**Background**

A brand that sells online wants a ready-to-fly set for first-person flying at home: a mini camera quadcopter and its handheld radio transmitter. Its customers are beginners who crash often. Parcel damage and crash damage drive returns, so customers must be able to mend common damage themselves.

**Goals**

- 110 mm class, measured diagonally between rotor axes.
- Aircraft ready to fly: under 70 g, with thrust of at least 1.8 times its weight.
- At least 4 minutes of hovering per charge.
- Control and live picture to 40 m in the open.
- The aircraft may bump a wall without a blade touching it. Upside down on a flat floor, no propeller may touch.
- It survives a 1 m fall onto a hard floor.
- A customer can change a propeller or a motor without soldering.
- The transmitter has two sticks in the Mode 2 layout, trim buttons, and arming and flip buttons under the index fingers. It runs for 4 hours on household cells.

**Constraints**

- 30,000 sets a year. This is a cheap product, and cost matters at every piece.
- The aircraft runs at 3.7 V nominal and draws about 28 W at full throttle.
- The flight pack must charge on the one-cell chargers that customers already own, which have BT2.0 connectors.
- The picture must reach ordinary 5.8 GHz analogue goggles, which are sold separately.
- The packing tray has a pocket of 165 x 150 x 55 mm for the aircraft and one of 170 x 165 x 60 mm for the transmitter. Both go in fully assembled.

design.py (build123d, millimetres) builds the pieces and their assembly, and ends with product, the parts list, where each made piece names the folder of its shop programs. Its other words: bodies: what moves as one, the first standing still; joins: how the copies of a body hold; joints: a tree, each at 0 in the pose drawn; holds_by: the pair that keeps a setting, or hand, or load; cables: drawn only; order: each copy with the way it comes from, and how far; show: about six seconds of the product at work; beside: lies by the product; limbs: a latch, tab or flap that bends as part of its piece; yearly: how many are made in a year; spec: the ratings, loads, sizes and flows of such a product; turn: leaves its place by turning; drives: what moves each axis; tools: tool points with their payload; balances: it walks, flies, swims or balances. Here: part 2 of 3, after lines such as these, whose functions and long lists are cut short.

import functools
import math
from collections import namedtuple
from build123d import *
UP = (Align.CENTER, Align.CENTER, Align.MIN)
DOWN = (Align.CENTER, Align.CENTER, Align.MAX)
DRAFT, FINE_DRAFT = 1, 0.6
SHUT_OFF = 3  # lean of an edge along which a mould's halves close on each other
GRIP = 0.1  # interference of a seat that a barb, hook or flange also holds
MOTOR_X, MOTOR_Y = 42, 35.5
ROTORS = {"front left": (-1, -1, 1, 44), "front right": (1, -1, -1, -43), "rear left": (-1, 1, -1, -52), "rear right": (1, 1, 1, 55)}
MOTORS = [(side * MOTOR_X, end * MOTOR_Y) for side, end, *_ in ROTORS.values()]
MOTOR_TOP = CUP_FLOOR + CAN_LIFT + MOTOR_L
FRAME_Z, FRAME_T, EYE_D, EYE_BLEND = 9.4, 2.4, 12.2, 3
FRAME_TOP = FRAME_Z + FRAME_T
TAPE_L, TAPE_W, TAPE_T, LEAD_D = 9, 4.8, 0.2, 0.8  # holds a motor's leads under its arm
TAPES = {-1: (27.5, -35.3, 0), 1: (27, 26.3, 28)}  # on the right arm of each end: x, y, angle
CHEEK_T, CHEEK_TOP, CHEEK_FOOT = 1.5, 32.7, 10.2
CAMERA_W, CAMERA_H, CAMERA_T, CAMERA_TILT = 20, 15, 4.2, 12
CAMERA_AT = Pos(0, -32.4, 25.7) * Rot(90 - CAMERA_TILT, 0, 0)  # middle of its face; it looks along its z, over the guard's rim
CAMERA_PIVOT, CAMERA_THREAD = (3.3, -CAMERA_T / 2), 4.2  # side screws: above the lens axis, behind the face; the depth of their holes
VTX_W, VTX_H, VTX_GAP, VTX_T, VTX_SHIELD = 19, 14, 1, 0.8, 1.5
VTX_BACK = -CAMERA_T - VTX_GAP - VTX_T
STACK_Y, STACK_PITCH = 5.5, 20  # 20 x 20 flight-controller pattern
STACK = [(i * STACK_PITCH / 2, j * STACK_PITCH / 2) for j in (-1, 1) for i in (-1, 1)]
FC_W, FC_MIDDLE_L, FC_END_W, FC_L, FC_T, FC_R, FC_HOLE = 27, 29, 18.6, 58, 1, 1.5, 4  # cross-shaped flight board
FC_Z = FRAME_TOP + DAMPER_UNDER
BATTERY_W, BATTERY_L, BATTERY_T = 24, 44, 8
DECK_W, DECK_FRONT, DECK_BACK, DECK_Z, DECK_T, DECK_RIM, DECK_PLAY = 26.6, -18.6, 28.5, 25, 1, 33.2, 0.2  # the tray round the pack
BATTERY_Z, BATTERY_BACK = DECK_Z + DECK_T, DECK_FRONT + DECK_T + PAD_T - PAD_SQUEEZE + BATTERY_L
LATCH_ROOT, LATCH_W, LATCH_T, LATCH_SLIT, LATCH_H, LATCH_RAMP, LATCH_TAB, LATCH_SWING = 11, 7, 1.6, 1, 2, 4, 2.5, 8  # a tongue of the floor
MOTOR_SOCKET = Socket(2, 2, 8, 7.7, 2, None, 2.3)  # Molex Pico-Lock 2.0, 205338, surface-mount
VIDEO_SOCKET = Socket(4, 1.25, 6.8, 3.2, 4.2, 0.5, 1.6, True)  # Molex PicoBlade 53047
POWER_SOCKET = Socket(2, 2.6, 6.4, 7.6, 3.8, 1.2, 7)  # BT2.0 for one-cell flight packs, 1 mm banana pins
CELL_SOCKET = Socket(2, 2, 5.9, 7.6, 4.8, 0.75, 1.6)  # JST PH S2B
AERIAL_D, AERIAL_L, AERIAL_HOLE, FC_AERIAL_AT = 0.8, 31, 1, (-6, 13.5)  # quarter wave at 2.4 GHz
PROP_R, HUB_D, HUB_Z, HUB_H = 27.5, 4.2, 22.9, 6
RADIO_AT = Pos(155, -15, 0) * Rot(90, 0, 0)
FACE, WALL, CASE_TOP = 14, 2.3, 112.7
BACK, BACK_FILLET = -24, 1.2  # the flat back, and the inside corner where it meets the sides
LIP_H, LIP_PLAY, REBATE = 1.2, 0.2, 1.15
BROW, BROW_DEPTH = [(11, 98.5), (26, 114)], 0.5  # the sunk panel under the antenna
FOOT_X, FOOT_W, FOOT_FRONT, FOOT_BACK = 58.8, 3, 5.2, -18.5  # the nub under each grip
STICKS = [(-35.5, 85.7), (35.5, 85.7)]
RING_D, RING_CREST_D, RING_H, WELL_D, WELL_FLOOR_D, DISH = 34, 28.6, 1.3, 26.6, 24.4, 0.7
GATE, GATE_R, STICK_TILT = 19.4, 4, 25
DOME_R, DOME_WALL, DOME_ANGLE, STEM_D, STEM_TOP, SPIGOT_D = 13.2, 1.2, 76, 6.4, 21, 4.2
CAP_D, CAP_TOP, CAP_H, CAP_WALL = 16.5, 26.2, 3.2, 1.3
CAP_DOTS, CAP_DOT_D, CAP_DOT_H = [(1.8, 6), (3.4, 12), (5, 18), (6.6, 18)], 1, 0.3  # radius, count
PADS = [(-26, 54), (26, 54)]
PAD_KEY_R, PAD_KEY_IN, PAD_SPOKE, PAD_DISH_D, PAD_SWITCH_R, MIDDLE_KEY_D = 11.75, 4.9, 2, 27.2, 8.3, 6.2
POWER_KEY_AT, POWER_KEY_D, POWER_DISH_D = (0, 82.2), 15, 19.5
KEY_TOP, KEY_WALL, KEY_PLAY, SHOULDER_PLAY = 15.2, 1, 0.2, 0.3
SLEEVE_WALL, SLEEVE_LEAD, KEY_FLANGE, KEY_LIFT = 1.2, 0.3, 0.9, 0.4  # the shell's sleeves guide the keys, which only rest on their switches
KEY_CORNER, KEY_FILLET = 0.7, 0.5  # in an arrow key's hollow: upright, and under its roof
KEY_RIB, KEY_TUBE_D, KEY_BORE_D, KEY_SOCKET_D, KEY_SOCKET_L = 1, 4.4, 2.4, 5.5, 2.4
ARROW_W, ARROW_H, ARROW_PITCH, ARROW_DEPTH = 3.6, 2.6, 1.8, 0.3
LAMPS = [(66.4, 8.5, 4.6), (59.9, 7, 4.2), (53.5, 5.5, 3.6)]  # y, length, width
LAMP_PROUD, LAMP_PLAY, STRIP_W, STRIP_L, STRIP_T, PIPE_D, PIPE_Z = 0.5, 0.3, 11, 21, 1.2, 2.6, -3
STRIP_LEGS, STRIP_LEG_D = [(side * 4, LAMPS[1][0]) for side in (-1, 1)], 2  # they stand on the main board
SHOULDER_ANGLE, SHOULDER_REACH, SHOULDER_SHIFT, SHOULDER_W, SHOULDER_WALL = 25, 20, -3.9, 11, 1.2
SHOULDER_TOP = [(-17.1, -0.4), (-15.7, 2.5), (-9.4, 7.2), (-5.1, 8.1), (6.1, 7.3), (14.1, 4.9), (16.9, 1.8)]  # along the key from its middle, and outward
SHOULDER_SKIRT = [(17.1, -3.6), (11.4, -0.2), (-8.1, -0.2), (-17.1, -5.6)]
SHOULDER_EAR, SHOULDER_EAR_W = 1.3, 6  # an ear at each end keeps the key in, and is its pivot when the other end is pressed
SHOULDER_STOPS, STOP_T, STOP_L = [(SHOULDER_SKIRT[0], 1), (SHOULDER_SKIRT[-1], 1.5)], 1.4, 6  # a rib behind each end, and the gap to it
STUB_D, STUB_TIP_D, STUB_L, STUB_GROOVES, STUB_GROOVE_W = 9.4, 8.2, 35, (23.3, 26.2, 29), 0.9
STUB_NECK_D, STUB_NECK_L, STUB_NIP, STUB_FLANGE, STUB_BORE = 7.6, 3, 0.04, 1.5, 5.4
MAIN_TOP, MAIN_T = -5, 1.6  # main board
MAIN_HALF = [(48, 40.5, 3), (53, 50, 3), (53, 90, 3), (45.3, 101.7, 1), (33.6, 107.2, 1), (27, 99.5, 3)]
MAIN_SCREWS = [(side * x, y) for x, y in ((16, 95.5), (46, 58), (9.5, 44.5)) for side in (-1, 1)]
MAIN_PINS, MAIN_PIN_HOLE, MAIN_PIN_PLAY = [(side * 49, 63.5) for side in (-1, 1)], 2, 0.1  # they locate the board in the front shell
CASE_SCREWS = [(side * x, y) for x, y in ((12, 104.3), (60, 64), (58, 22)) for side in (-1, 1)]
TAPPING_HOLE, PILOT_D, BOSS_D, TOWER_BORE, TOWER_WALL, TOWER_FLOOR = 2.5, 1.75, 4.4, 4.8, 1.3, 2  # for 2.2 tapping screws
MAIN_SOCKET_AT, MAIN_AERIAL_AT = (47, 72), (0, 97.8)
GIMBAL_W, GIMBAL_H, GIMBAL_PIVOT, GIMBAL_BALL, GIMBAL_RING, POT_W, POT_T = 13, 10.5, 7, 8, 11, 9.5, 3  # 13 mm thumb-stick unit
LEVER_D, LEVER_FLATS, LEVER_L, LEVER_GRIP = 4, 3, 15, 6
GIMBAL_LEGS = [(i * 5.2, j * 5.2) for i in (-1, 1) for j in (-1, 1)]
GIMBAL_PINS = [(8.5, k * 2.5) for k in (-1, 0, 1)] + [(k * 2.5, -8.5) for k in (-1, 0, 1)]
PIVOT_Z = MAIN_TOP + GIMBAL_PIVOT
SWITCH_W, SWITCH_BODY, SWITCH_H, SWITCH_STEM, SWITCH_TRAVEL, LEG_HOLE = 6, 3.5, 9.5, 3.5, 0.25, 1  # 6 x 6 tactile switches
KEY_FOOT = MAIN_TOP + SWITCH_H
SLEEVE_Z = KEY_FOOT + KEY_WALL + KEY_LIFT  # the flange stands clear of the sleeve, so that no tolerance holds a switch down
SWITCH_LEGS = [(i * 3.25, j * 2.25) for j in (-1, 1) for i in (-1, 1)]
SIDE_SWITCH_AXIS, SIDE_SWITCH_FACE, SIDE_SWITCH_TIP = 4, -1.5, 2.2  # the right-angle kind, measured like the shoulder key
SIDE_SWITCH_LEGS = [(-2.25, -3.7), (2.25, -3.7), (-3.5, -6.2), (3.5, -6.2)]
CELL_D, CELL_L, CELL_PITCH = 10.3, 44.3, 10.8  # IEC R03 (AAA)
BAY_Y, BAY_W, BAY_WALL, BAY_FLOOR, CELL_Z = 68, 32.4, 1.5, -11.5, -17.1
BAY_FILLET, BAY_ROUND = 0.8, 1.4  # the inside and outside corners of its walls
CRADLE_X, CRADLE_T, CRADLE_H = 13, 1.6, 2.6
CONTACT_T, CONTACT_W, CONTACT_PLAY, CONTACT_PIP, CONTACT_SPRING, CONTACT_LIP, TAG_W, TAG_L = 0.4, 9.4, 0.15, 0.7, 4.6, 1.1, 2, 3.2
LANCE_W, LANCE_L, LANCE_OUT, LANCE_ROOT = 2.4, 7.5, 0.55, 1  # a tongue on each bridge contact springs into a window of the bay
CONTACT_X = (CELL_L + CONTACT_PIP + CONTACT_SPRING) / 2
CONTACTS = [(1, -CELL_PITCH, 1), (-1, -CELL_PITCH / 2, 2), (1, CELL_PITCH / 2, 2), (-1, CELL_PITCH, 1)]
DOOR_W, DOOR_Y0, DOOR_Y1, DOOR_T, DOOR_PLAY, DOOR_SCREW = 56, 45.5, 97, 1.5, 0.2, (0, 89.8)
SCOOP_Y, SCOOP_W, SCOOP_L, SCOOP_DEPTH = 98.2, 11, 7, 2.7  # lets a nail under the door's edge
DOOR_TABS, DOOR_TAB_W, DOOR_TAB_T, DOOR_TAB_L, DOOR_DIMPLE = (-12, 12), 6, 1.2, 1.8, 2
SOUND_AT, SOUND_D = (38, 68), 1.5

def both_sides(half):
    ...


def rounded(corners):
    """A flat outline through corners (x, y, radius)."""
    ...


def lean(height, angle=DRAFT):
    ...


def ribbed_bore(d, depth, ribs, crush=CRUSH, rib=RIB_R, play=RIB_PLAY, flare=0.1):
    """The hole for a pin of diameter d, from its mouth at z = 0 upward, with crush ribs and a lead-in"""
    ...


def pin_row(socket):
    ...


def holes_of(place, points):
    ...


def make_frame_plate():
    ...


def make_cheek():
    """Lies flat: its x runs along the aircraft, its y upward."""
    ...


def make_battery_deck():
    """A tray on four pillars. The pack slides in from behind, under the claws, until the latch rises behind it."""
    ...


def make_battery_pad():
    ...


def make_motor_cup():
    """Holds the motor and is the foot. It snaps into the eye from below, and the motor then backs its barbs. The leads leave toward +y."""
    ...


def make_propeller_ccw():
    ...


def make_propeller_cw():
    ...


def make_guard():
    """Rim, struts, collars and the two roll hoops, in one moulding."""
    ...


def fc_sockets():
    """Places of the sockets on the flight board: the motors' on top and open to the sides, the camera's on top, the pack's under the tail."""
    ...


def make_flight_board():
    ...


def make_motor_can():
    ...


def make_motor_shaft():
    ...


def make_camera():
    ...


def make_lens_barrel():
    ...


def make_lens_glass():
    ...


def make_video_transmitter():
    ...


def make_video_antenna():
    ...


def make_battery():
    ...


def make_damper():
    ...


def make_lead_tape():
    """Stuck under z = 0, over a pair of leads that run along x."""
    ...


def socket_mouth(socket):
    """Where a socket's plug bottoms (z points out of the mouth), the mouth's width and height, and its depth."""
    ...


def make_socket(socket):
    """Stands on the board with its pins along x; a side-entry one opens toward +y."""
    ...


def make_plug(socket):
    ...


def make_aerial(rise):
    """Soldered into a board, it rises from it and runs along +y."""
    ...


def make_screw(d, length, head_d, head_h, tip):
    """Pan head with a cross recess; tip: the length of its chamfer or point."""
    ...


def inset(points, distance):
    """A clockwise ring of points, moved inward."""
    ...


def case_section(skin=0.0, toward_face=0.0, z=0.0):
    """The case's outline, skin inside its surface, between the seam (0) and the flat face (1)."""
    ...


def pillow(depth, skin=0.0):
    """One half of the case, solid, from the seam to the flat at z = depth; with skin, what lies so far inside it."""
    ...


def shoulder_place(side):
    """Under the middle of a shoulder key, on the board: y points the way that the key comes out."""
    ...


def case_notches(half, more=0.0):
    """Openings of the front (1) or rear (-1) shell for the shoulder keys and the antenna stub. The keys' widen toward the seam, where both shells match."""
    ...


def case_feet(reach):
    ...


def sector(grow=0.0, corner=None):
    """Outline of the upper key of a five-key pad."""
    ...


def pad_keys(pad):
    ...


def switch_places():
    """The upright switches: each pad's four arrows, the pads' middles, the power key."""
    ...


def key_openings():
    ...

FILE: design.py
@functools.cache
def make_front_shell():
    inside, floor = FACE - WALL, FACE - DISH
    with BuildPart() as brow:
        with BuildSketch(Plane.XY.offset(FACE - BROW_DEPTH)) as panel:
            Polygon(*both_sides(BROW), align=None)
        extrude(amount=-FACE + 5)
        extrude(panel.sketch, 2 * BROW_DEPTH, taper=-50)
        add(pillow(FACE, BROW_DEPTH), mode=Mode.SUBTRACT)
    with BuildPart() as room:
        add(pillow(FACE, WALL))
        for spots, foot in ((CASE_SCREWS, 0), (MAIN_SCREWS, MAIN_TOP)):
            with Locations(*[(x, y, foot) for x, y in spots]):
                Cone(BOSS_D / 2, BOSS_D / 2 + lean(FACE - foot, FINE_DRAFT), FACE - foot, align=UP, mode=Mode.SUBTRACT)
        for spots, radius in ((PADS, PAD_KEY_R), ([POWER_KEY_AT], POWER_KEY_D / 2)):
            with Locations(*[(x, y, SLEEVE_Z) for x, y in spots]):
                Cone(radius + KEY_PLAY + SLEEVE_WALL, radius + KEY_PLAY + SLEEVE_WALL + lean(FACE - SLEEVE_Z, 1.5 * DRAFT), FACE - SLEEVE_Z, align=UP, mode=Mode.SUBTRACT)
    with BuildPart() as stops:
        with BuildSketch():
            with Locations(*[Pos(0, 0, -MAIN_TOP) * shoulder_place(side) * Pos(side * x, y - gap) for side in (-1, 1) for (x, y), gap in SHOULDER_STOPS]):
                Rectangle(STOP_T, STOP_L, align=(Align.CENTER, Align.MAX))
        extrude(amount=FACE, taper=-0.5)
        add(pillow(FACE, WALL / 2), mode=Mode.INTERSECT)
    with BuildPart() as shell:
        add(pillow(FACE))
        add(case_feet(FOOT_FRONT))
        add(brow.part, mode=Mode.SUBTRACT)
        add(room.part, mode=Mode.SUBTRACT)
        # board bosses beyond the seam, and the lip that locates the rear shell
        with Locations(*[(x, y, MAIN_TOP) for x, y in MAIN_SCREWS]):
            Cone(BOSS_D / 2, BOSS_D / 2 + lean(-MAIN_TOP, FINE_DRAFT), -MAIN_TOP, align=UP)
        pin, pin_foot = (MAIN_PIN_HOLE - MAIN_PIN_PLAY) / 2, MAIN_TOP - MAIN_T
        with Locations(*[(x, y, pin_foot) for x, y in MAIN_PINS]):
            Cone(pin - lean(MAIN_T, FINE_DRAFT), pin + lean(inside - MAIN_TOP + 0.5, FINE_DRAFT), inside - pin_foot + 0.5, align=UP)
            Cone(pin / 2, pin - lean(MAIN_T, FINE_DRAFT), 1, align=DOWN)
        extrude(case_section(REBATE + LIP_PLAY) - case_section(WALL - 0.03), LIP_H, dir=(0, 0, -1))
        add(case_notches(1), mode=Mode.SUBTRACT)
        add(stops.part)
        with Locations((0, CASE_TOP)):
            Box(STUB_D + 1, 3 * WALL, LIP_H, align=DOWN, mode=Mode.SUBTRACT)
        for spots, foot, deep in ((CASE_SCREWS, 0, 10), (MAIN_SCREWS, MAIN_TOP, 15)):
            with Locations(*[(x, y, foot) for x, y in spots]):
                Cone(PILOT_D / 2, PILOT_D / 2 - lean(deep, 0.5), deep, align=UP, mode=Mode.SUBTRACT)
                Cone(PILOT_D / 2 + 0.3, PILOT_D / 2 - 0.1, 0.4, align=UP, mode=Mode.SUBTRACT)
        # stick wells with their square gates
        with Locations(*[(x, y, FACE) for x, y in STICKS]):
            Cone(RING_D / 2, RING_CREST_D / 2, RING_H, align=UP)
        with Locations(*[(x, y, floor) for x, y in STICKS]):
            Cone(WELL_FLOOR_D / 2, WELL_D / 2, DISH + RING_H, align=UP, mode=Mode.SUBTRACT)
        # dishes round the keys
        for spots, radius, rim in ((PADS, PAD_KEY_R, PAD_DISH_D), ([POWER_KEY_AT], POWER_KEY_D / 2, POWER_DISH_D)):
            with Locations(*[(x, y, floor) for x, y in spots]):
                Cone(radius + 0.6, rim / 2, DISH, align=UP, mode=Mode.SUBTRACT)
        add(key_openings(), mode=Mode.SUBTRACT)
        with BuildSketch(Plane.XY.offset(FACE)):
            with Locations(*STICKS):
                RectangleRounded(GATE, GATE, GATE_R)
            for y, length, width in LAMPS:
                with Locations((0, y)):
                    SlotOverall(length, width)
        extrude(amount=-WALL - DISH, mode=Mode.SUBTRACT)
    return shell.part


def door_outline(grow=0.0):
    with BuildSketch() as outline:
        with Locations((0, (DOOR_Y0 + DOOR_Y1) / 2)):
            RectangleRounded(DOOR_W + 2 * grow, DOOR_Y1 - DOOR_Y0 + 2 * grow, 3 + grow)
    return outline.sketch


def contact_width(cells):
    return CONTACT_W + (cells - 1) * CELL_PITCH


def lance_windows():
    """Through the bay's end walls, from inside the case."""
    with BuildPart() as windows:
        with BuildSketch(Plane.XY.offset(BAY_FLOOR - LANCE_ROOT - LANCE_L - 0.1)):
            with Locations(*[(end * (CONTACT_X + CONTACT_T + BAY_WALL), BAY_Y + y) for end, y, cells in CONTACTS if cells == 2]):
                Rectangle(2 * BAY_WALL, LANCE_W + 1)
        extrude(amount=LANCE_ROOT + LANCE_L + BAY_WALL + 0.2, taper=-SHUT_OFF)
    return windows.part


def nail_scoop(grow=0.0):
    with BuildPart() as scoop:
        with BuildSketch(Plane.XY.offset(BACK)):
            with Locations((0, SCOOP_Y)):
                SlotOverall(SCOOP_W + 2 * grow, SCOOP_L + 2 * grow)
        extrude(amount=SCOOP_DEPTH + grow, taper=10)
    return scoop.part


def level_face(builder, z):
    return builder.faces().filter_by(Plane.XY).filter_by_position(Axis.Z, z - 0.01, z + 0.01)[0]


@functools.cache
def make_rear_shell():
    """With the battery bay and the screw towers"""
    ledge, slot_end = BACK + DOOR_T, CONTACT_X + CONTACT_T + 0.1
    with BuildPart() as room:
        add(pillow(BACK, WALL))
        fillet(level_face(room, BACK + WALL).edges(), BACK_FILLET)
        with Locations(*CASE_SCREWS):
            Cone(TOWER_BORE / 2 + TOWER_WALL + lean(-BACK, FINE_DRAFT), TOWER_BORE / 2 + TOWER_WALL, -BACK, align=DOWN, mode=Mode.SUBTRACT)
        extrude(Pos(0, 0, BACK) * door_outline(DOOR_PLAY + BAY_WALL), DOOR_T + BAY_WALL, mode=Mode.SUBTRACT)
        with BuildSketch(Plane.XY.offset(BAY_FLOOR + BAY_WALL)):
            with Locations((0, BAY_Y)):
                RectangleRounded(2 * (slot_end + BAY_WALL), BAY_W + 2 * BAY_WALL, 1.5)
        extrude(amount=BACK - BAY_FLOOR - BAY_WALL, taper=-DRAFT, mode=Mode.SUBTRACT)
        fillet(level_face(room, BAY_FLOOR + BAY_WALL).edges(), BAY_ROUND)
        fillet(level_face(room, ledge + BAY_WALL).inner_wires()[0].edges(), BAY_FILLET)
        with Locations((*DOOR_SCREW, BACK)):
            Cone(TOWER_BORE / 2 + 2.7, TOWER_BORE / 2 + 2.6, DOOR_T + DOOR_DIMPLE + BAY_WALL, align=UP, mode=Mode.SUBTRACT)
            Cone(BOSS_D / 2 + 0.2, BOSS_D / 2, 11.5, align=UP, mode=Mode.SUBTRACT)
        add(nail_scoop(BAY_WALL), mode=Mode.SUBTRACT)
    with BuildPart() as shell:
        add(pillow(BACK))
        add(case_feet(FOOT_BACK))
        add(room.part, mode=Mode.SUBTRACT)
        with BuildPart(mode=Mode.SUBTRACT):  # rebate for the lip
            extrude(case_section(REBATE), LIP_H + 0.2, dir=(0, 0, -1))
            with Locations(*CASE_SCREWS):
                Cone(TOWER_BORE / 2 + TOWER_WALL + lean(-BACK, FINE_DRAFT), TOWER_BORE / 2 + TOWER_WALL, -BACK, align=DOWN, mode=Mode.SUBTRACT)
        add(case_notches(-1), mode=Mode.SUBTRACT)
        with Locations(*[(x, y, -TOWER_FLOOR) for x, y in CASE_SCREWS]):
            Cone(TOWER_BORE / 2 + lean(-BACK, FINE_DRAFT), TOWER_BORE / 2, -BACK, align=DOWN, mode=Mode.SUBTRACT)
            Cylinder(TAPPING_HOLE / 2, TOWER_FLOOR, align=UP, mode=Mode.SUBTRACT)
        # the door's recess, the bay, and the slots that hold the contacts
        extrude(Pos(0, 0, BACK) * door_outline(DOOR_PLAY), DOOR_T, mode=Mode.SUBTRACT)
        with BuildSketch(Plane.XY.offset(BAY_FLOOR)):
            with Locations((0, BAY_Y)):
                Rectangle(2 * (CONTACT_X - CONTACT_LIP - 0.3), BAY_W)
            for end, y, cells in CONTACTS:
                with Locations((end * (CONTACT_X - CONTACT_LIP), BAY_Y + y)):
                    Rectangle(2 * CONTACT_LIP + 0.4, contact_width(cells) - 2 * CONTACT_LIP)
                with Locations((end * (CONTACT_X + (CONTACT_T - CONTACT_PLAY) / 2), BAY_Y + y)):
                    Rectangle(CONTACT_T + CONTACT_PLAY, contact_width(cells) + CONTACT_PLAY)
        extrude(amount=ledge - BAY_FLOOR, taper=-0.5, mode=Mode.SUBTRACT)
        fillet(level_face(shell, BAY_FLOOR).edges().sort_by(SortBy.LENGTH)[-2:], BAY_FILLET)
        add([lance_windows(), nail_scoop()], mode=Mode.SUBTRACT)
        for x in (-CRADLE_X, CRADLE_X):
            with BuildSketch(Plane.YZ.offset(x)):
                with Locations((BAY_Y, BAY_FLOOR)):
                    Rectangle(BAY_W + 1, CRADLE_H, align=(Align.CENTER, Align.MAX))
                with Locations(*[(BAY_Y + k * CELL_PITCH, CELL_Z) for k in (-1, 0, 1)]):
                    Circle(CELL_D / 2 + 0.1, mode=Mode.SUBTRACT)
            extrude(amount=CRADLE_T / 2, both=True)
        with Locations(*[(end * (CONTACT_X - 0.2), BAY_Y + y, BAY_FLOOR) for end, y, cells in CONTACTS if cells == 1]):
            Box(1.2, TAG_W + 0.6, BAY_WALL, align=UP, mode=Mode.SUBTRACT)
        with Locations(*[(x, DOOR_Y0 - DOOR_PLAY, BACK) for x in DOOR_TABS]):
            Box(DOOR_TAB_W + 0.6, 3.6, 4, align=(Align.CENTER, Align.MIN, Align.MIN), mode=Mode.SUBTRACT)
        with Locations(*[(x, DOOR_Y0, BACK + WALL) for x in DOOR_TABS]):
            Box(DOOR_TAB_W + 0.6, 2 * DOOR_TAB_L + 1, 2, align=UP, mode=Mode.SUBTRACT)
        with Locations((*DOOR_SCREW, ledge)):
            Cylinder(TOWER_BORE / 2 + 1.3, DOOR_DIMPLE, align=UP, mode=Mode.SUBTRACT)
            Cone(PILOT_D / 2 + 0.02, PILOT_D / 2 - 0.06, 8.5, align=UP, mode=Mode.SUBTRACT)
        with Locations((*SOUND_AT, BACK)):
            with PolarLocations(3, 5):
                Cylinder(SOUND_D / 2, WALL, align=UP, mode=Mode.SUBTRACT)
    return shell.part


def make_battery_door():
    """Two tabs hook under the shell, one screw holds it"""
    hook = BACK + WALL + DOOR_PLAY
    with BuildPart() as door:
        extrude(Pos(0, 0, BACK) * door_outline(), DOOR_T)
        with Locations((*DOOR_SCREW, BACK)):
            Cylinder(TOWER_BORE / 2 + 1.1, DOOR_T + DOOR_DIMPLE, align=UP)
            Cylinder(TOWER_BORE / 2, DOOR_DIMPLE, align=UP, mode=Mode.SUBTRACT)
            Hole(TAPPING_HOLE / 2)
        for x in DOOR_TABS:
            with BuildSketch(Plane.YZ.offset(x)):
                Polygon((DOOR_Y0, BACK + DOOR_T), (DOOR_Y0 + 1.3, BACK + DOOR_T), (DOOR_Y0 + 1.2, hook + DOOR_TAB_T), (DOOR_Y0 - DOOR_TAB_L, hook + DOOR_TAB_T),
                        (DOOR_Y0 - DOOR_TAB_L, hook + 0.3), (DOOR_Y0 - 1, hook), (DOOR_Y0, hook), align=None)
            extrude(amount=DOOR_TAB_W / 2, both=True)
    return door.part


def make_arrow_key(arrows):
    """A rib across its hollow rests on the switch."""
    roof = KEY_TOP - KEY_WALL - ARROW_DEPTH
    with BuildPart() as hollow:
        with BuildSketch(Plane.XY.offset(KEY_FOOT)) as pockets:
            add(sector(-KEY_WALL, KEY_CORNER))
            Rectangle(KEY_RIB, PAD_KEY_R, align=(Align.CENTER, Align.MIN), mode=Mode.SUBTRACT)
            fillet(pockets.vertices().filter_by(lambda v: abs(v.X) < KEY_RIB), KEY_CORNER)
        extrude(amount=roof - KEY_FOOT, taper=FINE_DRAFT)
        fillet(hollow.edges().group_by(Axis.Z)[-1], KEY_FILLET)
    with BuildPart() as key:
        extrude(Pos(0, 0, KEY_FOOT) * sector(), KEY_TOP - KEY_FOOT, taper=FINE_DRAFT)
        chamfer(key.faces().sort_by(Axis.Z)[-1].edges(), 0.3)
        with BuildSketch(Plane.XY.offset(KEY_FOOT)):  # the flange that keeps it in
            Circle(PAD_KEY_R + KEY_FLANGE)
            Circle(PAD_KEY_R - 0.5, mode=Mode.SUBTRACT)
            Rectangle(10, PAD_KEY_R + 2, align=(Align.CENTER, Align.MIN), mode=Mode.INTERSECT)
        extrude(amount=KEY_WALL)
        add(hollow.part, mode=Mode.SUBTRACT)
        for k in range(arrows):
            with BuildSketch(Plane.XY.offset(KEY_TOP)):
                with Locations((0, PAD_SWITCH_R + (k - (arrows - 1) / 2) * ARROW_PITCH)):
                    Polygon((-ARROW_W / 2, -ARROW_H / 2), (ARROW_W / 2, -ARROW_H / 2), (0, ARROW_H / 2), align=None)
            extrude(amount=-ARROW_DEPTH, taper=45, mode=Mode.SUBTRACT)
    return key.part


def make_trim_key():
    return make_arrow_key(1)


def make_mode_key():
    return make_arrow_key(2)


def make_round_key(diameter):
    """A tube in its middle rests on the switch."""
    deep = KEY_TOP - KEY_WALL - 0.2 - KEY_FOOT
    slope = lean(deep, FINE_DRAFT)
    with BuildPart() as key:
        with Locations((0, 0, KEY_FOOT)):
            Cone(diameter / 2, diameter / 2 - lean(KEY_TOP - KEY_FOOT, FINE_DRAFT), KEY_TOP - KEY_FOOT, align=UP)
            Cylinder(diameter / 2 + KEY_FLANGE, KEY_WALL, align=UP)
            if diameter > 2 * KEY_TUBE_D:
                Cone(diameter / 2 - 1.2, diameter / 2 - 1.2 - slope, deep, align=UP, mode=Mode.SUBTRACT)
                Cone(KEY_TUBE_D / 2, KEY_TUBE_D / 2 + slope, deep, align=UP)
            Cone(KEY_BORE_D / 2, KEY_BORE_D / 2 - slope, deep, align=UP, mode=Mode.SUBTRACT)
        fillet(key.edges().sort_by(Axis.Z)[-1], 0.6)
    return key.part


def make_middle_key():
    return make_round_key(MIDDLE_KEY_D)


def make_power_key():
    return make_round_key(POWER_KEY_D)


def shoulder_body(skin=0.0):
    """The right shoulder key, solid; with skin, its hollow. It comes out along +y, and its stem lies on the y axis."""
    top = inset([SHOULDER_SKIRT[-1], *SHOULDER_TOP, SHOULDER_SKIRT[0]], skin)[1:-1]
    skirt = [(x - math.copysign(skin, x) * (k in (0, 3)), y - skin) for k, (x, y) in enumerate(SHOULDER_SKIRT)]
    half = SHOULDER_W / 2 - skin
    with BuildPart() as body:
        with BuildSketch():
            with BuildLine():
                Spline(*top)
                Polyline(top[-1], *skirt, top[0])
            make_face()
        extrude(amount=half, both=True)
        if not skin:
            fillet(body.edges().filter_by(GeomType.BSPLINE), 1)
        with BuildSketch(Plane.YZ):
            Polygon((-6, -half), (10, lean(16) - half), (10, half - lean(16)), (-6, half), align=None)
        extrude(amount=30, both=True, mode=Mode.INTERSECT)
    return body.part


@functools.cache
def make_right_shoulder_key():
    """A ribbed tube under its middle is pushed on the switch's stem."""
    roof, ledge = SHOULDER_TOP[3][1] - SHOULDER_WALL - SIDE_SWITCH_TIP - 0.2, SWITCH_STEM / 2 - 0.4
    with BuildPart() as key:
        add(shoulder_body())
        add(shoulder_body(SHOULDER_WALL), mode=Mode.SUBTRACT)
        with Locations(*[(x + math.copysign(SHOULDER_EAR / 2 - 0.2, x), y + SHOULDER_WALL / 2) for (x, y), _ in SHOULDER_STOPS]):
            Box(SHOULDER_EAR + 0.4, SHOULDER_WALL, SHOULDER_EAR_W)
        with Locations(Pos(0, SIDE_SWITCH_TIP - KEY_SOCKET_L) * Rot(-90, 0, 0)):
            tube = KEY_SOCKET_L + roof + SHOULDER_WALL / 2
            Cone(KEY_SOCKET_D / 2, KEY_SOCKET_D / 2 + lean(tube, FINE_DRAFT), tube, align=UP)
            add(ribbed_bore(SWITCH_STEM, KEY_SOCKET_L, 4), mode=Mode.SUBTRACT)
            with Locations((0, 0, KEY_SOCKET_L)):
                Cone(ledge, ledge - lean(roof), roof, align=UP, mode=Mode.SUBTRACT)
    return key.part


def make_left_shoulder_key():
    return mirror(make_right_shoulder_key(), Plane.YZ)


def lever_section(less=0.0):
    with BuildSketch() as section:
        Circle((LEVER_D - less) / 2)
        Rectangle(LEVER_D, LEVER_FLATS - less, mode=Mode.INTERSECT)
    return section.sketch


def make_stick_dome():
    """Screens the gate, which also keeps it on the lever. Its origin is the stick's pivot."""
    inner, foot, shoulder, top = DOME_R - DOME_WALL, LEVER_L - LEVER_GRIP, STEM_TOP - PIVOT_Z, CAP_TOP - CAP_WALL - PIVOT_Z - 0.5
    with BuildPart() as dome:
        with BuildSketch(Plane.XZ):
            Circle(DOME_R)
            Circle(inner, mode=Mode.SUBTRACT)
            with Locations((0, DOME_R * math.cos(math.radians(DOME_ANGLE)))):
                Rectangle(DOME_R, DOME_R, align=Align.MIN, mode=Mode.INTERSECT)
            Polygon((0, foot), (STEM_D / 2, foot), (STEM_D / 2 + 0.1, inner), (STEM_D / 2, shoulder), (SPIGOT_D / 2, shoulder), (SPIGOT_D / 2, top - 0.3),
                    (SPIGOT_D / 2 - 0.3, top), (0, top), align=None)
        revolve(axis=Axis.Z)
        extrude(Pos(0, 0, foot) * lever_section(GRIP / 3), LEVER_GRIP, mode=Mode.SUBTRACT)
        with Locations((0, 0, LEVER_L)):
            Cone(1.1, 1, top - LEVER_L - 1.2, align=UP, mode=Mode.SUBTRACT)
    return dome.part


def make_stick_cap():
    top, shoulder = CAP_TOP - PIVOT_Z, STEM_TOP - PIVOT_Z
    with BuildPart() as cap:
        with Locations((0, 0, top)):
            Cone(CAP_D / 2, CAP_D / 2 - lean(CAP_H, 2), CAP_H, align=DOWN)
        fillet(cap.edges().sort_by(Axis.Z)[-1], 0.9)
        with Locations((0, 0, top - CAP_WALL)):
            Cone(CAP_D / 2 - CAP_WALL, CAP_D / 2 - CAP_WALL - 0.1, CAP_H - CAP_WALL, align=DOWN, mode=Mode.SUBTRACT)
        with Locations((0, 0, shoulder)):
            Cone(STEM_D / 2, STEM_D / 2 + 0.1, top - CAP_WALL - shoulder, align=UP)
            add(ribbed_bore(SPIGOT_D, top - CAP_WALL - shoulder, 4, crush=0.4, play=-0.04), mode=Mode.SUBTRACT)
        with Locations((0, 0, top)):
            for radius, count in CAP_DOTS:
                with PolarLocations(radius, count):
                    Cone(CAP_DOT_D / 2, CAP_DOT_D / 4, CAP_DOT_H, align=UP)
    return cap.part


def make_lamp_strip():
    """Three windows on one strip, each with a light pipe down to its lamp; two legs trap it between board and shell."""
    inside = FACE - WALL
    with BuildPart() as strip:
        with BuildSketch(Plane.XY.offset(inside)):
            with Locations((0, LAMPS[1][0])):
                RectangleRounded(STRIP_W, STRIP_L, 2)
        extrude(amount=-STRIP_T)
        with BuildSketch(Plane.XY.offset(inside)):
            for y, length, width in LAMPS:
                with Locations((0, y)):
                    SlotOverall(length - LAMP_PLAY, width - LAMP_PLAY)
        extrude(amount=WALL + LAMP_PROUD)
        fillet(strip.edges().group_by(Axis.Z)[-1], LAMP_PROUD)
        with Locations(*[(0, y, PIPE_Z) for y, *_ in LAMPS]):
            Cone(PIPE_D / 2, PIPE_D / 2 + lean(inside - PIPE_Z), inside - PIPE_Z, align=UP)
        with Locations(*[(x, y, MAIN_TOP) for x, y in STRIP_LEGS]):
            Cone(STRIP_LEG_D / 2, STRIP_LEG_D / 2 + lean(inside - MAIN_TOP), inside - MAIN_TOP, align=UP)
    return strip.part


def make_antenna_stub():
    """Hollow, along z; its neck lies in the top wall of the shells."""
    foot, tip = -STUB_NECK_L - STUB_FLANGE, STUB_L - STUB_TIP_D / 2
    with BuildPart() as stub:
        with BuildSketch(Plane.XZ):
            Polygon((0, foot), (STUB_D / 2, foot), (STUB_D / 2, -STUB_NECK_L), ((STUB_NECK_D + STUB_NIP) / 2, -STUB_NECK_L), ((STUB_NECK_D + STUB_NIP) / 2, 0), (STUB_D / 2, 0),
                    (STUB_TIP_D / 2, tip), (0, tip), align=None)
            with Locations((0, tip)):
                Circle(STUB_TIP_D / 2)
            with Locations(*[(STUB_D / 2 - (STUB_D - STUB_TIP_D) / 2 * z / tip + 0.1, z) for z in STUB_GROOVES]):
                Circle(STUB_GROOVE_W / 2, mode=Mode.SUBTRACT)
            Polygon((0, foot), (STUB_BORE / 2, foot), (STUB_BORE / 2 - 0.4, tip + 1), (STUB_BORE / 2 - 1.6, tip + 2.4), (0, tip + 2.4), align=None, mode=Mode.SUBTRACT)
            split(bisect_by=Plane.YZ)
        revolve(axis=Axis.Z)
    return stub.part


def main_socket():
    """The battery socket, under the main board, open toward the bay."""
    return Pos(*MAIN_SOCKET_AT) * Rot(0, 0, 90) * Rot(0, 180, 0)


def make_main_board():
    legs = [hole for place in switch_places() for hole in holes_of(place, SWITCH_LEGS)]
    legs += [hole for side in (-1, 1) for hole in holes_of(shoulder_place(side), SIDE_SWITCH_LEGS)]
    legs += [hole for stick in STICKS for hole in holes_of(Pos(*stick), GIMBAL_LEGS + GIMBAL_PINS)]
    with BuildPart() as board:
        with BuildSketch():
            add(rounded(both_sides(MAIN_HALF)))
            for spots, hole in ((MAIN_SCREWS, TAPPING_HOLE), (MAIN_PINS, MAIN_PIN_HOLE), (legs, LEG_HOLE), (holes_of(main_socket(), pin_row(CELL_SOCKET)), CELL_SOCKET.hole),
                                ([MAIN_AERIAL_AT], AERIAL_HOLE)):
                with Locations(*spots):
                    Circle(hole / 2, mode=Mode.SUBTRACT)
        extrude(amount=MAIN_T)
    return board.part


# ---------------------------------------------------------------- bought for the transmitter
def make_gimbal():
    with BuildPart() as gimbal:
        Box(GIMBAL_W, GIMBAL_W, GIMBAL_H, align=UP)
        with Locations(Pos((GIMBAL_W + POT_T) / 2, 0), Pos(0, -(GIMBAL_W + POT_T) / 2) * Rot(0, 0, 90)):
            Box(POT_T, POT_W, GIMBAL_H, align=UP)  # the two potentiometers
        with Locations(*GIMBAL_LEGS, *GIMBAL_PINS):
            Cylinder(LEG_HOLE / 2 - 0.1, 3, align=DOWN)
        with Locations((0, 0, GIMBAL_PIVOT)):
            Sphere(GIMBAL_RING / 2 + 0.05, mode=Mode.SUBTRACT)
    return gimbal.part


def make_gimbal_yoke():
    with BuildPart() as yoke:
        Sphere(GIMBAL_RING / 2)
        Sphere(GIMBAL_BALL / 2 + 0.05, mode=Mode.SUBTRACT)
        Box(GIMBAL_W, GIMBAL_W, 3, mode=Mode.INTERSECT)
    return yoke.part


def make_gimbal_lever():
    with BuildPart() as lever:
        Sphere(GIMBAL_BALL / 2)
        Cylinder(LEVER_D / 2, LEVER_L - LEVER_GRIP, align=UP)
        extrude(Pos(0, 0, LEVER_L - LEVER_GRIP) * lever_section(), LEVER_GRIP)
        chamfer(lever.edges().group_by(Axis.Z)[-1], 0.3)
    return lever.part


def make_switch():
    with BuildPart() as switch:
        Box(SWITCH_W, SWITCH_W, SWITCH_BODY, align=UP)
        with Locations(*[(x, y, 1.3) for x, y in SWITCH_LEGS]):
            Box(0.6, 0.6, 4.5, align=DOWN)
        with Locations((0, 0, SWITCH_BODY)):
            Hole(SWITCH_STEM / 2 + 0.05, 1.3)
    return switch.part


def make_switch_stem():
    with BuildPart() as stem:
        with Locations((0, 0, SWITCH_H)):
            Cylinder(SWITCH_STEM / 2, SWITCH_H - SWITCH_BODY + 1.3 - SWITCH_TRAVEL, align=DOWN)
        chamfer(stem.edges().group_by(Axis.Z)[-1], 0.15)
    return stem.part


def make_side_switch():
    with BuildPart() as switch:
        with Locations((0, SIDE_SWITCH_FACE)):
            Box(SWITCH_W + 1.4, SWITCH_BODY, SIDE_SWITCH_AXIS + SWITCH_W / 2, align=(Align.CENTER, Align.MAX, Align.MIN))
        with Locations(*[(x, y + 0.5) for x, y in SIDE_SWITCH_LEGS[2:]]):
            Box(0.4, 1.8, 3, align=UP)  # bracket
        with Locations(*SIDE_SWITCH_LEGS):
            Box(0.4, 0.7, 3, align=DOWN)
        with Locations(Pos(0, SIDE_SWITCH_FACE, SIDE_SWITCH_AXIS) * Rot(-90, 0, 0)):
            Hole(SWITCH_STEM / 2 + 0.05, 1.3)
    return switch.part


def make_side_switch_stem():
    with BuildPart() as stem:
        with Locations(Pos(0, SIDE_SWITCH_TIP, SIDE_SWITCH_AXIS) * Rot(-90, 0, 0)):
            Cylinder(SWITCH_STEM / 2, SIDE_SWITCH_TIP - SIDE_SWITCH_FACE + 1.3 - SWITCH_TRAVEL, align=DOWN)
    return stem.part


def make_cell():
    with BuildPart() as cell:
        Cylinder(CELL_D / 2, CELL_L - 1.2, align=UP)
        chamfer(cell.edges().filter_by(GeomType.CIRCLE), 0.4)
        Cylinder(3.7 / 2, CELL_L, align=UP)
    return cell.part


def make_contact(poles):
    """A plate in the plane x = 0 that faces -x: a pip for each "+", a coil spring, drawn as fitted, for each "-"; a single one has a solder tag, a dual one a lance."""
    with BuildPart() as contact:
        with Locations((0, 0, BAY_FLOOR - CELL_Z)):
            Box(CONTACT_T, contact_width(len(poles)), BAY_FLOOR - BACK - DOOR_T - 0.1, align=(Align.MIN, Align.CENTER, Align.MAX))
            if len(poles) == 1:
                Box(CONTACT_T, TAG_W, TAG_L, align=(Align.MIN, Align.CENTER, Align.MIN))
        if len(poles) == 2:
            root = BAY_FLOOR - CELL_Z - LANCE_ROOT
            with Locations((0, 0, root)):
                Box(2 * CONTACT_T, LANCE_W + 0.4, LANCE_L + 0.3, align=DOWN, mode=Mode.SUBTRACT)
            with BuildSketch(Plane.XZ):
                Polygon((0, root), (LANCE_OUT, root - LANCE_L), (LANCE_OUT + CONTACT_T, root - LANCE_L), (CONTACT_T, root), align=None)
            extrude(amount=LANCE_W / 2, both=True)
        for k, pole in enumerate(poles):
            with Locations(Pos(0, (k - (len(poles) - 1) / 2) * CELL_PITCH) * Rot(0, -90, 0)):
                if pole == "+":
                    Cone(2.2, 1.5, CONTACT_PIP, align=UP)
                else:
                    Cone(3.3, 2, CONTACT_SPRING, align=UP)
                    Cone(2.8, 1.5, CONTACT_SPRING, align=UP, mode=Mode.SUBTRACT)
    return contact.part


# ================================================================ assembly
FC_AT, MAIN_AT = Pos(0, STACK_Y, FC_Z), RADIO_AT * Pos(0, 0, MAIN_TOP - MAIN_T)
FLIP = Rot(180, 0, 0)
MOTOR_PLACES = [Pos(x, y, MOTOR_TOP) for x, y in MOTORS]
PROP_PLACES = [Pos(side * MOTOR_X, end * MOTOR_Y, HUB_Z) * Rot(0, 0, angle) for side, end, _, angle in ROTORS.values()]
TAPE_PLACES = [Pos(side * TAPES[end][0], TAPES[end][1], FRAME_Z) * Rot(0, 0, side * TAPES[end][2]) for side, end, *_ in ROTORS.values()]
MOTOR_SOCKET_PLACES = [FC_AT * place for place in fc_sockets()[0]]
VIDEO_SOCKET_PLACE = FC_AT * fc_sockets()[1]
POWER_SOCKET_PLACE, CELL_SOCKET_PLACE = FC_AT * fc_sockets()[2], MAIN_AT * main_socket()
STICK_PLACES = [RADIO_AT * Pos(x, y, PIVOT_Z) for x, y in STICKS]
SWITCH_PLACES = [RADIO_AT * place for place in switch_places()]
SHOULDER_PLACES = [RADIO_AT * shoulder_place(side) for side in (-1, 1)]
CONTACT_PLACES = [RADIO_AT * Pos(end * CONTACT_X, BAY_Y + y, CELL_Z) * Rot(0, 0, 90 - 90 * end) for end, y, _ in CONTACTS]

if __name__ == "__main__":
    cheek, cup, can, shaft, ccw, cw = make_cheek(), make_motor_cup(), make_motor_can(), make_motor_shaft(), make_propeller_ccw(), make_propeller_cw()
    damper, tape = make_damper(), make_lead_tape()
    stack_screw, camera_screw = make_screw(1.4, 8, 2.7, 1.16, 1.12), make_screw(1.6, 5, 3.2, 1.3, 0.2)
    case_screw, board_screw = make_screw(2.2, 9.5, 4.2, 1.8, 1.76), make_screw(2.2, 6.5, 4.2, 1.8, 1.76)
    motor_socket, motor_plug = make_socket(MOTOR_SOCKET), make_plug(MOTOR_SOCKET)
    gimbal, yoke, lever, dome, cap = make_gimbal(), make_gimbal_yoke(), make_gimbal_lever(), make_stick_dome(), make_stick_cap()
    switch, stem, side_switch, side_stem = make_switch(), make_switch_stem(), make_side_switch(), make_side_switch_stem()
    trim_key, mode_key, middle_key, cell = make_trim_key(), make_mode_key(), make_middle_key(), make_cell()
    assembly = Compound(children=[
        Pos(0, 0, FRAME_Z) * make_frame_plate(),  # Frame plate-1
        *[Plane.YZ.offset(x).location * cheek for x in (-CAMERA_W / 2 - CHEEK_T, CAMERA_W / 2)],  # Cheek
        *[Pos(x, y, 0) * cup for x, y in MOTORS],  # Motor cup
        *[place * can for place in MOTOR_PLACES],  # Motor
        *[place * shaft for place in MOTOR_PLACES],  # Motor shaft
        PROP_PLACES[0] * ccw,  # Orange propeller CCW-1
        PROP_PLACES[1] * cw,  # Orange propeller CW-1
        PROP_PLACES[2] * cw,  # White propeller CW-1
        PROP_PLACES[3] * ccw,  # White propeller CCW-1
        Pos(0, 0, 0) * make_guard(),  # Guard-1

        CAMERA_AT * make_camera(),  # Camera-1
        CAMERA_AT * make_lens_barrel(),  # Lens barrel-1
        CAMERA_AT * make_lens_glass(),  # Lens glass-1
        CAMERA_AT * make_video_transmitter(),  # Video transmitter-1
        CAMERA_AT * Pos(0, 0, VTX_BACK + VTX_T / 2) * make_video_antenna(),  # Video antenna-1
        *[CAMERA_AT * Pos(side * (CAMERA_W / 2 + CHEEK_T), *CAMERA_PIVOT) * Rot(0, side * 90, 0) * camera_screw for side in (-1, 1)],  # Camera screw
        *[Pos(x, STACK_Y + y, FRAME_TOP) * damper for x, y in STACK],  # Damper
        FC_AT * make_flight_board(),  # Flight board-1
        *[place * motor_socket for place in MOTOR_SOCKET_PLACES],  # Motor socket
        *[place * socket_mouth(MOTOR_SOCKET)[0] * motor_plug for place in MOTOR_SOCKET_PLACES],  # Motor plug
        VIDEO_SOCKET_PLACE * make_socket(VIDEO_SOCKET),  # Video socket-1
        VIDEO_SOCKET_PLACE * socket_mouth(VIDEO_SOCKET)[0] * make_plug(VIDEO_SOCKET),  # Video plug-1
        POWER_SOCKET_PLACE * make_socket(POWER_SOCKET),  # Battery socket-1
        POWER_SOCKET_PLACE * socket_mouth(POWER_SOCKET)[0] * make_plug(POWER_SOCKET),  # Battery plug-1
        FC_AT * Pos(*FC_AERIAL_AT, FC_T) * make_aerial(DECK_Z - AERIAL_HOLE / 2 - FC_Z - FC_T),  # Receiver aerial-1
        *[Pos(x, STACK_Y + y, FRAME_Z) * FLIP * stack_screw for x, y in STACK],  # Stack screw
        *[place * tape for place in TAPE_PLACES],  # Lead tape
        Pos(0, 0, 0) * make_battery_deck(),  # Battery deck-1
        Pos(0, DECK_FRONT + DECK_T, BATTERY_Z + BATTERY_T / 2 - 0.4) * Rot(-90, 0, 0) * make_battery_pad(),  # Battery pad-1
        Pos(0, BATTERY_BACK - BATTERY_L / 2, BATTERY_Z) * make_battery(),  # Battery-1
        RADIO_AT * make_front_shell(),  # Front shell-1
        RADIO_AT * make_rear_shell(),  # Rear shell-1
        RADIO_AT * make_lamp_strip(),  # Lamp strip-1
        RADIO_AT * Pos(0, CASE_TOP) * Rot(-90, 0, 0) * make_antenna_stub(),  # Antenna stub-1
        MAIN_AT * make_main_board(),  # Main board-1
        MAIN_AT * Pos(*MAIN_AERIAL_AT, MAIN_T) * make_aerial(-MAIN_TOP),  # Radio aerial-1
        CELL_SOCKET_PLACE * make_socket(CELL_SOCKET),  # Bay socket-1
        CELL_SOCKET_PLACE * socket_mouth(CELL_SOCKET)[0] * make_plug(CELL_SOCKET),  # Bay plug-1
        *[place * Pos(0, 0, -GIMBAL_PIVOT) * gimbal for place in STICK_PLACES],  # Gimbal
        *[place * yoke for place in STICK_PLACES],  # Gimbal yoke
        *[place * lever for place in STICK_PLACES],  # Gimbal lever
        *[place * dome for place in STICK_PLACES],  # Stick dome
        *[place * cap for place in STICK_PLACES],  # Stick cap
        *[place * switch for place in SWITCH_PLACES],  # Switch
        *[place * stem for place in SWITCH_PLACES],  # Switch stem
        *[RADIO_AT * place * trim_key for place in pad_keys(PADS[0])],  # Trim key
        *[RADIO_AT * place * mode_key for place in pad_keys(PADS[1])],  # Mode key
        *[RADIO_AT * Pos(*pad) * middle_key for pad in PADS],  # Middle key
        RADIO_AT * Pos(*POWER_KEY_AT) * make_power_key(),  # Power key-1
        *[place * side_switch for place in SHOULDER_PLACES],  # Side switch
        *[place * side_stem for place in SHOULDER_PLACES],  # Side switch stem
        SHOULDER_PLACES[0] * Pos(0, 0, SIDE_SWITCH_AXIS) * make_left_shoulder_key(),  # Left shoulder key-1
        SHOULDER_PLACES[1] * Pos(0, 0, SIDE_SWITCH_AXIS) * make_right_shoulder_key(),  # Right shoulder key-1
        *[MAIN_AT * Pos(x, y) * FLIP * board_screw for x, y in MAIN_SCREWS],  # Board screw
        *[RADIO_AT * Pos(x, y, -TOWER_FLOOR) * FLIP * case_screw for x, y in CASE_SCREWS],  # Case screw
        CONTACT_PLACES[0] * make_contact("+"),  # Plus contact-1
        CONTACT_PLACES[1] * make_contact("+-"),  # Left bridge contact-1
        CONTACT_PLACES[2] * make_contact("-+"),  # Right bridge contact-1
        CONTACT_PLACES[3] * make_contact("-"),  # Minus contact-1
        *[RADIO_AT * Pos(way * (CONTACT_SPRING - CONTACT_X), BAY_Y + k * CELL_PITCH, CELL_Z) * Rot(0, way * 90, 0) * cell for k, way in ((-1, 1), (0, -1), (1, 1))],  # Cell
        RADIO_AT * make_battery_door(),  # Battery door-1
        RADIO_AT * Pos(*DOOR_SCREW, BACK + DOOR_DIMPLE) * FLIP * board_screw,  # Door screw-1
    ])


def spot(place, *point):
    return (place * Pos(*point)).position


def way(place, *direction):
    return [round(value, 4) for value in spot(place, *direction) - place.position]


def copies(piece, count, first=1):
    return [f"{piece}-{k}" for k in range(first, first + count)]


def wire(d, colour, points, start, end):
    """A lead through points, leaving along start and arriving along end."""
    points = [Vector(point) for point in points]
    ways = [Vector(start), *[(b - p).normalized() + (p - a).normalized() for a, p, b in zip(points, points[1:], points[2:])], Vector(end)]
    return {"d": d, "finish": f"{colour} plastic", "through": [["frame", [round(v, 2) for v in p], [round(v, 3) for v in w.normalized()]] for p, w in zip(points, ways)]}


def plug_pin(place, socket, pin):
    mouth, *_, deep = socket_mouth(socket)
    return spot(place * mouth, pin_row(socket)[pin][0], 0, deep + socket.grip)


def motor_lead(corner, pole):
    """Out of the cup between its fenders, under the arm and through the tape, then up round the frame's edge into the plug."""
    side, end, turn, _ = list(ROTORS.values())[corner]
    under, (tape_x, tape_y, tape_angle) = FRAME_Z - LEAD_D / 2 - 0.05, TAPES[end]
    # x, y, z, and the direction in which the two leads lie side by side
    at_cup = [(0, 3.2, 1.15, 0), (0, 5.5, 2.2, 0), (0, 6.5, 4.2, 0), (-0.8, 6.7, 6.8, 55), (-4.2, 5.5, 8.5, 125)]
    taped = [(*tuple(Vector(tape_x, tape_y) + Vector(k * (TAPE_L / 2 + 0.5), 0).rotate(Axis.Z, tape_angle))[:2], under, 90 + tape_angle) for k in (1, 0.5, -0.5, -1)]
    if end < 0:
        run = [(34.6, -34.5, 8.7, 120), *taped, (15.9, -30.7, 8.9, 45), (13, -25, 8.9, 10), (14.1, -19.4, 8.4, 0), (15.2, -16.1, 10, 30), (15, -14.9, 12.3, 80), (14.6, -14.6, 14.1, 90),
               (13.5, -14.5, 15.4, 90)]
    else:
        run = [(34.8, 35, 8.6, 170), *taped, (18.7, 23.8, 8.4, 80), (16.3, 25.5, 9, 65), (15.3, 26.4, 10.6, 75), (14.7, 26.1, 14.3, 85), (13.5, 25.8, 15.6, 100)]
    points = [Vector(x, y, z) + Vector((pole - 0.5) * (LEAD_D + 0.1), 0).rotate(Axis.Z, across)
              for x, y, z, across in [(MOTOR_X + x, end * MOTOR_Y + y, *rest) for x, y, *rest in at_cup] + run]
    pin = pole if side < 0 else 1 - pole
    plug = plug_pin(MOTOR_SOCKET_PLACES[corner], MOTOR_SOCKET, pin)
    return wire(LEAD_D, (("blue", "red") if turn < 0 else ("black", "white"))[pin], [*[(side * p.X, p.Y, p.Z) for p in points], plug], (0, 1, 0), (-side, 0, 0))


def battery_lead(pole):
    """Beside the latch, under the guard's rim and round into the plug, whose sides stay free for the fingers."""
    plug = plug_pin(POWER_SOCKET_PLACE, POWER_SOCKET, 1 - pole)
    start = Vector(LATCH_W / 2 + 1.4 + 1.6 * pole, BATTERY_BACK, BATTERY_Z + 3)
    run = Edge.make_bezier(start, start + (0, 20, 0), (start.X, plug.Y - 11.5, plug.Z + 1.5), plug + (0, 7, 20), plug + (0, 9, 0), plug)
    return wire(1.3, ("red", "black")[pole], run.positions([k / 24 for k in range(25)]), (0, 1, 0), (0, -1, 0))


def video_lead(pin):
    """Long enough to be plugged in while the camera lies before the frame; the slack loops under the deck."""
    plug, level = plug_pin(VIDEO_SOCKET_PLACE, VIDEO_SOCKET, pin), DECK_Z - 1.7
    pad, turn = spot(CAMERA_AT, VTX_W / 2 - 1.2, pin - 5, VTX_BACK), -8 + 0.7 * pin
    points = [pad, (pad.X, -19, pad.Z - 0.6), (pad.X - 0.6, turn - 4, level - 2.4 + 0.7 * pin), ((pad.X + plug.X) / 2, turn, level - 1.2 + 0.6 * pin), (plug.X, turn - 4.5, level), (plug.X, plug.Y + 2.6, level), plug]
    return wire(0.5, ("red", "black", "yellow", "green")[pin], points, way(CAMERA_AT, 0, 0, -1), (0, 0, -1))


def bay_lead(pole):
    """From a contact's tag to the plug, with a loop in the right grip that lets the shells lie side by side."""
    tag = spot(CONTACT_PLACES[3 * pole], CONTACT_T / 2, 0, BAY_FLOOR - CELL_Z + TAG_L - 0.6)
    plug, level = plug_pin(CELL_SOCKET_PLACE, CELL_SOCKET, pole), BAY_FLOOR + TAG_L - 0.6
    over_bay = [(-17, 76.5, level), (4, 68, level), (22, 61.5, level), (31, 57.5, level - 0.5)] if pole else []
    loop = [(x, y, z + 1.2 * pole) for x, y, z in ((32, 51, -12), (36, 39, -14), (44, 27.5, -14), (53, 29, -14), (63, 36, -13), (60, 50, -13), (45, 55, -15), (35, 61, -15))]
    last = (32.5 + 1.2 * pole, 68.5 - 0.8 * pole, -11.5 + 0.6 * pole)
    return wire(1, ("red", "black")[pole], [tag, *[spot(RADIO_AT, *point) for point in (*over_bay, *loop, last)], plug], (1, 0, 0), (1, 0, 0))


PROPELLERS = ["Orange propeller CCW-1", "Orange propeller CW-1", "White propeller CW-1", "White propeller CCW-1"]
KEYS = dict(zip(["trim up", "trim left", "trim down", "trim right", "mode up", "mode left", "mode down", "mode right", "select", "lights", "power"],
                copies("Trim key", 4) + copies("Mode key", 4) + copies("Middle key", 2) + ["Power key-1"]))
SHOULDER_KEYS = {"arm": "Left shoulder key-1", "flip": "Right shoulder key-1"}
STICK_AXES = {"left stick": ("throttle", "yaw"), "right stick": ("pitch", "roll")}  # Mode 2
FRONT, REAR, ABOVE, BELOW = [0, -1, 0], [0, 1, 0], [0, 0, 1], [0, 0, -1]
CARBON = {"material": "phenolic laminate", "finish": "#2b2b2b plastic"}
BLACK, YELLOW, BLUE = "#1c1c1c plastic", "#f2d816 plastic", "#86abd6 plastic"
# two run clockwise (red and blue leads) and two anticlockwise (white and black), with leads made to length; listed as one kind
MOTOR = "coreless motor 8 x 20, shaft 1, 3.7 V, 45000 rpm"
CAMERA = "FPV camera 600 TVL with 5.8 GHz 40-channel 25 mW video transmitter and dipole, 5 V 0.25 A"
GIMBAL = "two-axis thumb joystick 13 mm, 2 x 10k, self-centring"
SWITCH, SIDE_SWITCH = "tactile switch 6 x 6 x 9.5, through-hole, 1.6 N", "right-angle tactile switch 6 x 6 x 7, through-hole, 5 N"


def made(folder, material, finish):
    return {"folder": folder, "material": material, "finish": finish}


def bought(name, material, finish, grams, **more):
    return {"bought": name, "material": material, "finish": finish, "grams": grams, **more}


def put(names, source, travel):
    return {"put": names, "from": source, "travel": travel}


product = {
    "name": "Mini camera quadcopter with transmitter",
    "yearly": 30000,
    "pieces": {
        "Frame plate": {"folder": "frame_plate", **CARBON, "material": "FR4"},  # bears a landing on one foot
        "Cheek": {"folder": "cheek", **CARBON},
        "Battery deck": made("battery_deck", "PA6", BLUE),
        "Battery pad": made("battery_pad", "foam", "black foam"),  # self-adhesive
        "Motor cup": made("motor_cup", "PA6", BLACK),
        "Guard": made("guard", "PA6-GF30", BLACK),
        "Orange propeller CCW": made("propeller_ccw", "PA6", "#ee7f1e plastic"),
        "Orange propeller CW": made("propeller_cw", "PA6", "#ee7f1e plastic"),
        "White propeller CW": made("propeller_cw", "PA6", "white plastic"),
        "White propeller CCW": made("propeller_ccw", "PA6", "white plastic"),
        "Flight board": made("flight_board", "FR4", "black"),
        "Motor": bought(MOTOR, "steel, nickel plated", "nickel", 4.86),
        "Motor shaft": bought(MOTOR, "stainless steel", "steel", 0.18),
        "Camera": bought(CAMERA, "ABS", "#4a4a4a plastic", 1.5,
                         threads=[{"male": False, "d": 1.6, "pitch": 0.35, "from": [side * CAMERA_W / 2, *CAMERA_PIVOT], "to": [side * (CAMERA_W / 2 - CAMERA_THREAD), *CAMERA_PIVOT]} for side in (-1, 1)]),
        "Lens barrel": bought(CAMERA, "PC", "#262626 plastic", 1.1),
        "Lens glass": bought(CAMERA, "glass", "#5f5f9e plastic", 0.2),
        "Video transmitter": bought(CAMERA, "FR4", "#30343a plastic", 1.4),
        "Video antenna": bought(CAMERA, "copper", "blackened steel", 0.3),
        "Battery": bought("lithium polymer flight pack 802444, 3.7 V, 500 mAh, 25C, with protection and leads", "lithium polymer", BLUE, 14),
        "Damper": bought("silicone flight-controller grommet 6 x 5.5, bore 3, for a 4 hole in a 1 board", "silicone", "black rubber", 0.1),
        "Lead tape": bought("acetate cloth tape 0.2, self-adhesive, 9 long", "fabric", "black fabric", 0.02),
        "Motor socket": bought("Molex Pico-Lock header 205338-0002, 2 pins at 2.0, 6.5 A", "PA6", "black plastic", 0.15),
        "Motor plug": bought("Molex Pico-Lock housing 205341-0202, 2 pins at 2.0, 6.5 A", "PA6", "black plastic", 0.12),
        "Video socket": bought("Molex PicoBlade header 53047-0410, 4 pins at 1.25", "PA6", "white plastic", 0.12),
        "Video plug": bought("Molex PicoBlade housing 51021-0400, 4 pins at 1.25", "PA6", "white plastic", 0.1),
        "Battery socket": bought("BT2.0 connector, male, right-angle pins, 9 A", "PA6", "white plastic", 0.3),
        "Battery plug": bought("BT2.0 connector, female, 9 A", "PA6", "white plastic", 0.3),
        "Receiver aerial": bought("wire aerial 2.4 GHz, 31 mm, insulated", "copper", "grey plastic", 0.06),
        "Camera screw": {"bought": "ISO7045 M1.6x5", "finish": "blackened steel"},  # with a thread-locking patch
        "Stack screw": {"bought": "TAPPING 1.4x8", "finish": "blackened steel"},
        "Front shell": made("front_shell", "ABS", "#242424 plastic"),
        "Rear shell": made("rear_shell", "ABS", "#242424 plastic"),
        "Battery door": made("battery_door", "ABS", "#242424 plastic"),
        "Antenna stub": made("antenna_stub", "ABS", "#242424 plastic"),
        "Lamp strip": made("lamp_strip", "PC", "#8c1016 plastic"),
        "Stick dome": made("stick_dome", "ABS", YELLOW),
        "Stick cap": made("stick_cap", "ABS", YELLOW),
        "Trim key": made("trim_key", "ABS", YELLOW),
        "Mode key": made("mode_key", "ABS", YELLOW),
        "Middle key": made("middle_key", "ABS", YELLOW),
        "Power key": made("power_key", "ABS", YELLOW),
        "Left shoulder key": made("left_shoulder_key", "ABS", YELLOW),
        "Right shoulder key": made("right_shoulder_key", "ABS", YELLOW),
        "Main board": made("main_board", "FR4", "green"),
        "Radio aerial": bought("wire aerial 2.4 GHz, 31 mm, insulated, long foot", "copper", "grey plastic", 0.06),
        "Bay socket": bought("JST PH header S2B-PH-K, 2 pins at 2.0", "PA6", "white plastic", 0.2),
        "Bay plug": bought("JST PH housing PHR-2, 2 pins at 2.0", "PA6", "white plastic", 0.2),
        "Gimbal": bought(GIMBAL, "steel", "zinc steel", 4),
        "Gimbal yoke": bought(GIMBAL, "acetal (POM)", "white plastic", 0.2),
        "Gimbal lever": bought(GIMBAL, "acetal (POM)", "black plastic", 0.6),
        "Switch": bought(SWITCH, "PA6", "black plastic", 0.25),
        "Switch stem": bought(SWITCH, "acetal (POM)", "grey plastic", 0.09),
        "Side switch": bought(SIDE_SWITCH, "PA6", "black plastic", 0.4),
        "Side switch stem": bought(SIDE_SWITCH, "acetal (POM)", "grey plastic", 0.06),
        "Plus contact": bought("battery contact 9.4 wide, button, with solder tag", "steel, nickel plated", "nickel", 0.4),
        "Minus contact": bought("battery contact 9.4 wide, coil spring 8 free, with solder tag", "steel, nickel plated", "nickel", 0.5),
        "Left bridge contact": bought("battery contact 20.2 wide, dual, with locking lance, button left of coil spring 8 free", "steel, nickel plated", "nickel", 0.9),
        "Right bridge contact": bought("battery contact 20.2 wide, dual, with locking lance, button right of coil spring 8 free", "steel, nickel plated", "nickel", 0.9),
        "Cell": {"bought": "CELL AAA", "grams": 11.5},
        "Board screw": {"bought": "TAPPING 2.2x6.5"},
        "Door screw": {"bought": "TAPPING 2.2x6.5"},
        "Case screw": {"bought": "TAPPING 2.2x9.5"},
    },
    "bodies": {
        "frame": ["Frame plate-1"],
        **{f"{name} rotor": [f"Motor shaft-{k + 1}", PROPELLERS[k]] for k, name in enumerate(ROTORS)},
        **{name: [f"{piece}-{k + 1}" for piece in ("Gimbal lever", "Stick dome", "Stick cap")] for k, name in enumerate(STICK_AXES)},
        **{f"{name} yoke": [f"Gimbal yoke-{k + 1}"] for k, name in enumerate(STICK_AXES)},
        **{f"{name} key": [f"Switch stem-{k + 1}", key] for k, (name, key) in enumerate(KEYS.items())},
        **{f"{name} key": [f"Side switch stem-{k + 1}", key] for k, (name, key) in enumerate(SHOULDER_KEYS.items())},
    },
    "joins": [
        *[join for k in range(1, 5) for join in ([f"Motor cup-{k}", "Frame plate-1", "snap"], [f"Motor-{k}", f"Motor cup-{k}", "press"], [PROPELLERS[k - 1], f"Motor shaft-{k}", "press"],
                                                 [f"Motor socket-{k}", "Flight board-1", "solder"], [f"Motor plug-{k}", f"Motor socket-{k}", "press"])],
        ["Guard-1", "Frame plate-1", "snap"],
        *[[cheek, "Frame plate-1", "glue"] for cheek in copies("Cheek", 2)],
        *[[part, "Flight board-1", "solder"] for part in ("Video socket-1", "Battery socket-1", "Receiver aerial-1")],
        *[[f"{lead} plug-1", f"{lead} socket-1", "press"] for lead in ("Video", "Battery", "Bay")],
        ["Battery pad-1", "Battery deck-1", "glue"],
        ["Battery-1", "Battery deck-1", "snap"],
        ["Receiver aerial-1", "Battery deck-1", "glue"],
        *[[tape, "Frame plate-1", "glue"] for tape in copies("Lead tape", 4)],
        *[[f"{side} bridge contact-1", "Rear shell-1", "snap"] for side in ("Left", "Right")],
        *[[part, "Main board-1", "solder"] for part in (*copies("Gimbal", 2), *copies("Switch", 11), *copies("Side switch", 2), "Bay socket-1", "Radio aerial-1")],
        *[join for k in (1, 2) for join in ([f"Stick dome-{k}", f"Gimbal lever-{k}", "press"], [f"Stick cap-{k}", f"Stick dome-{k}", "press"])],
        *[[key, f"Side switch stem-{k + 1}", "press"] for k, key in enumerate(SHOULDER_KEYS.values())],
    ],
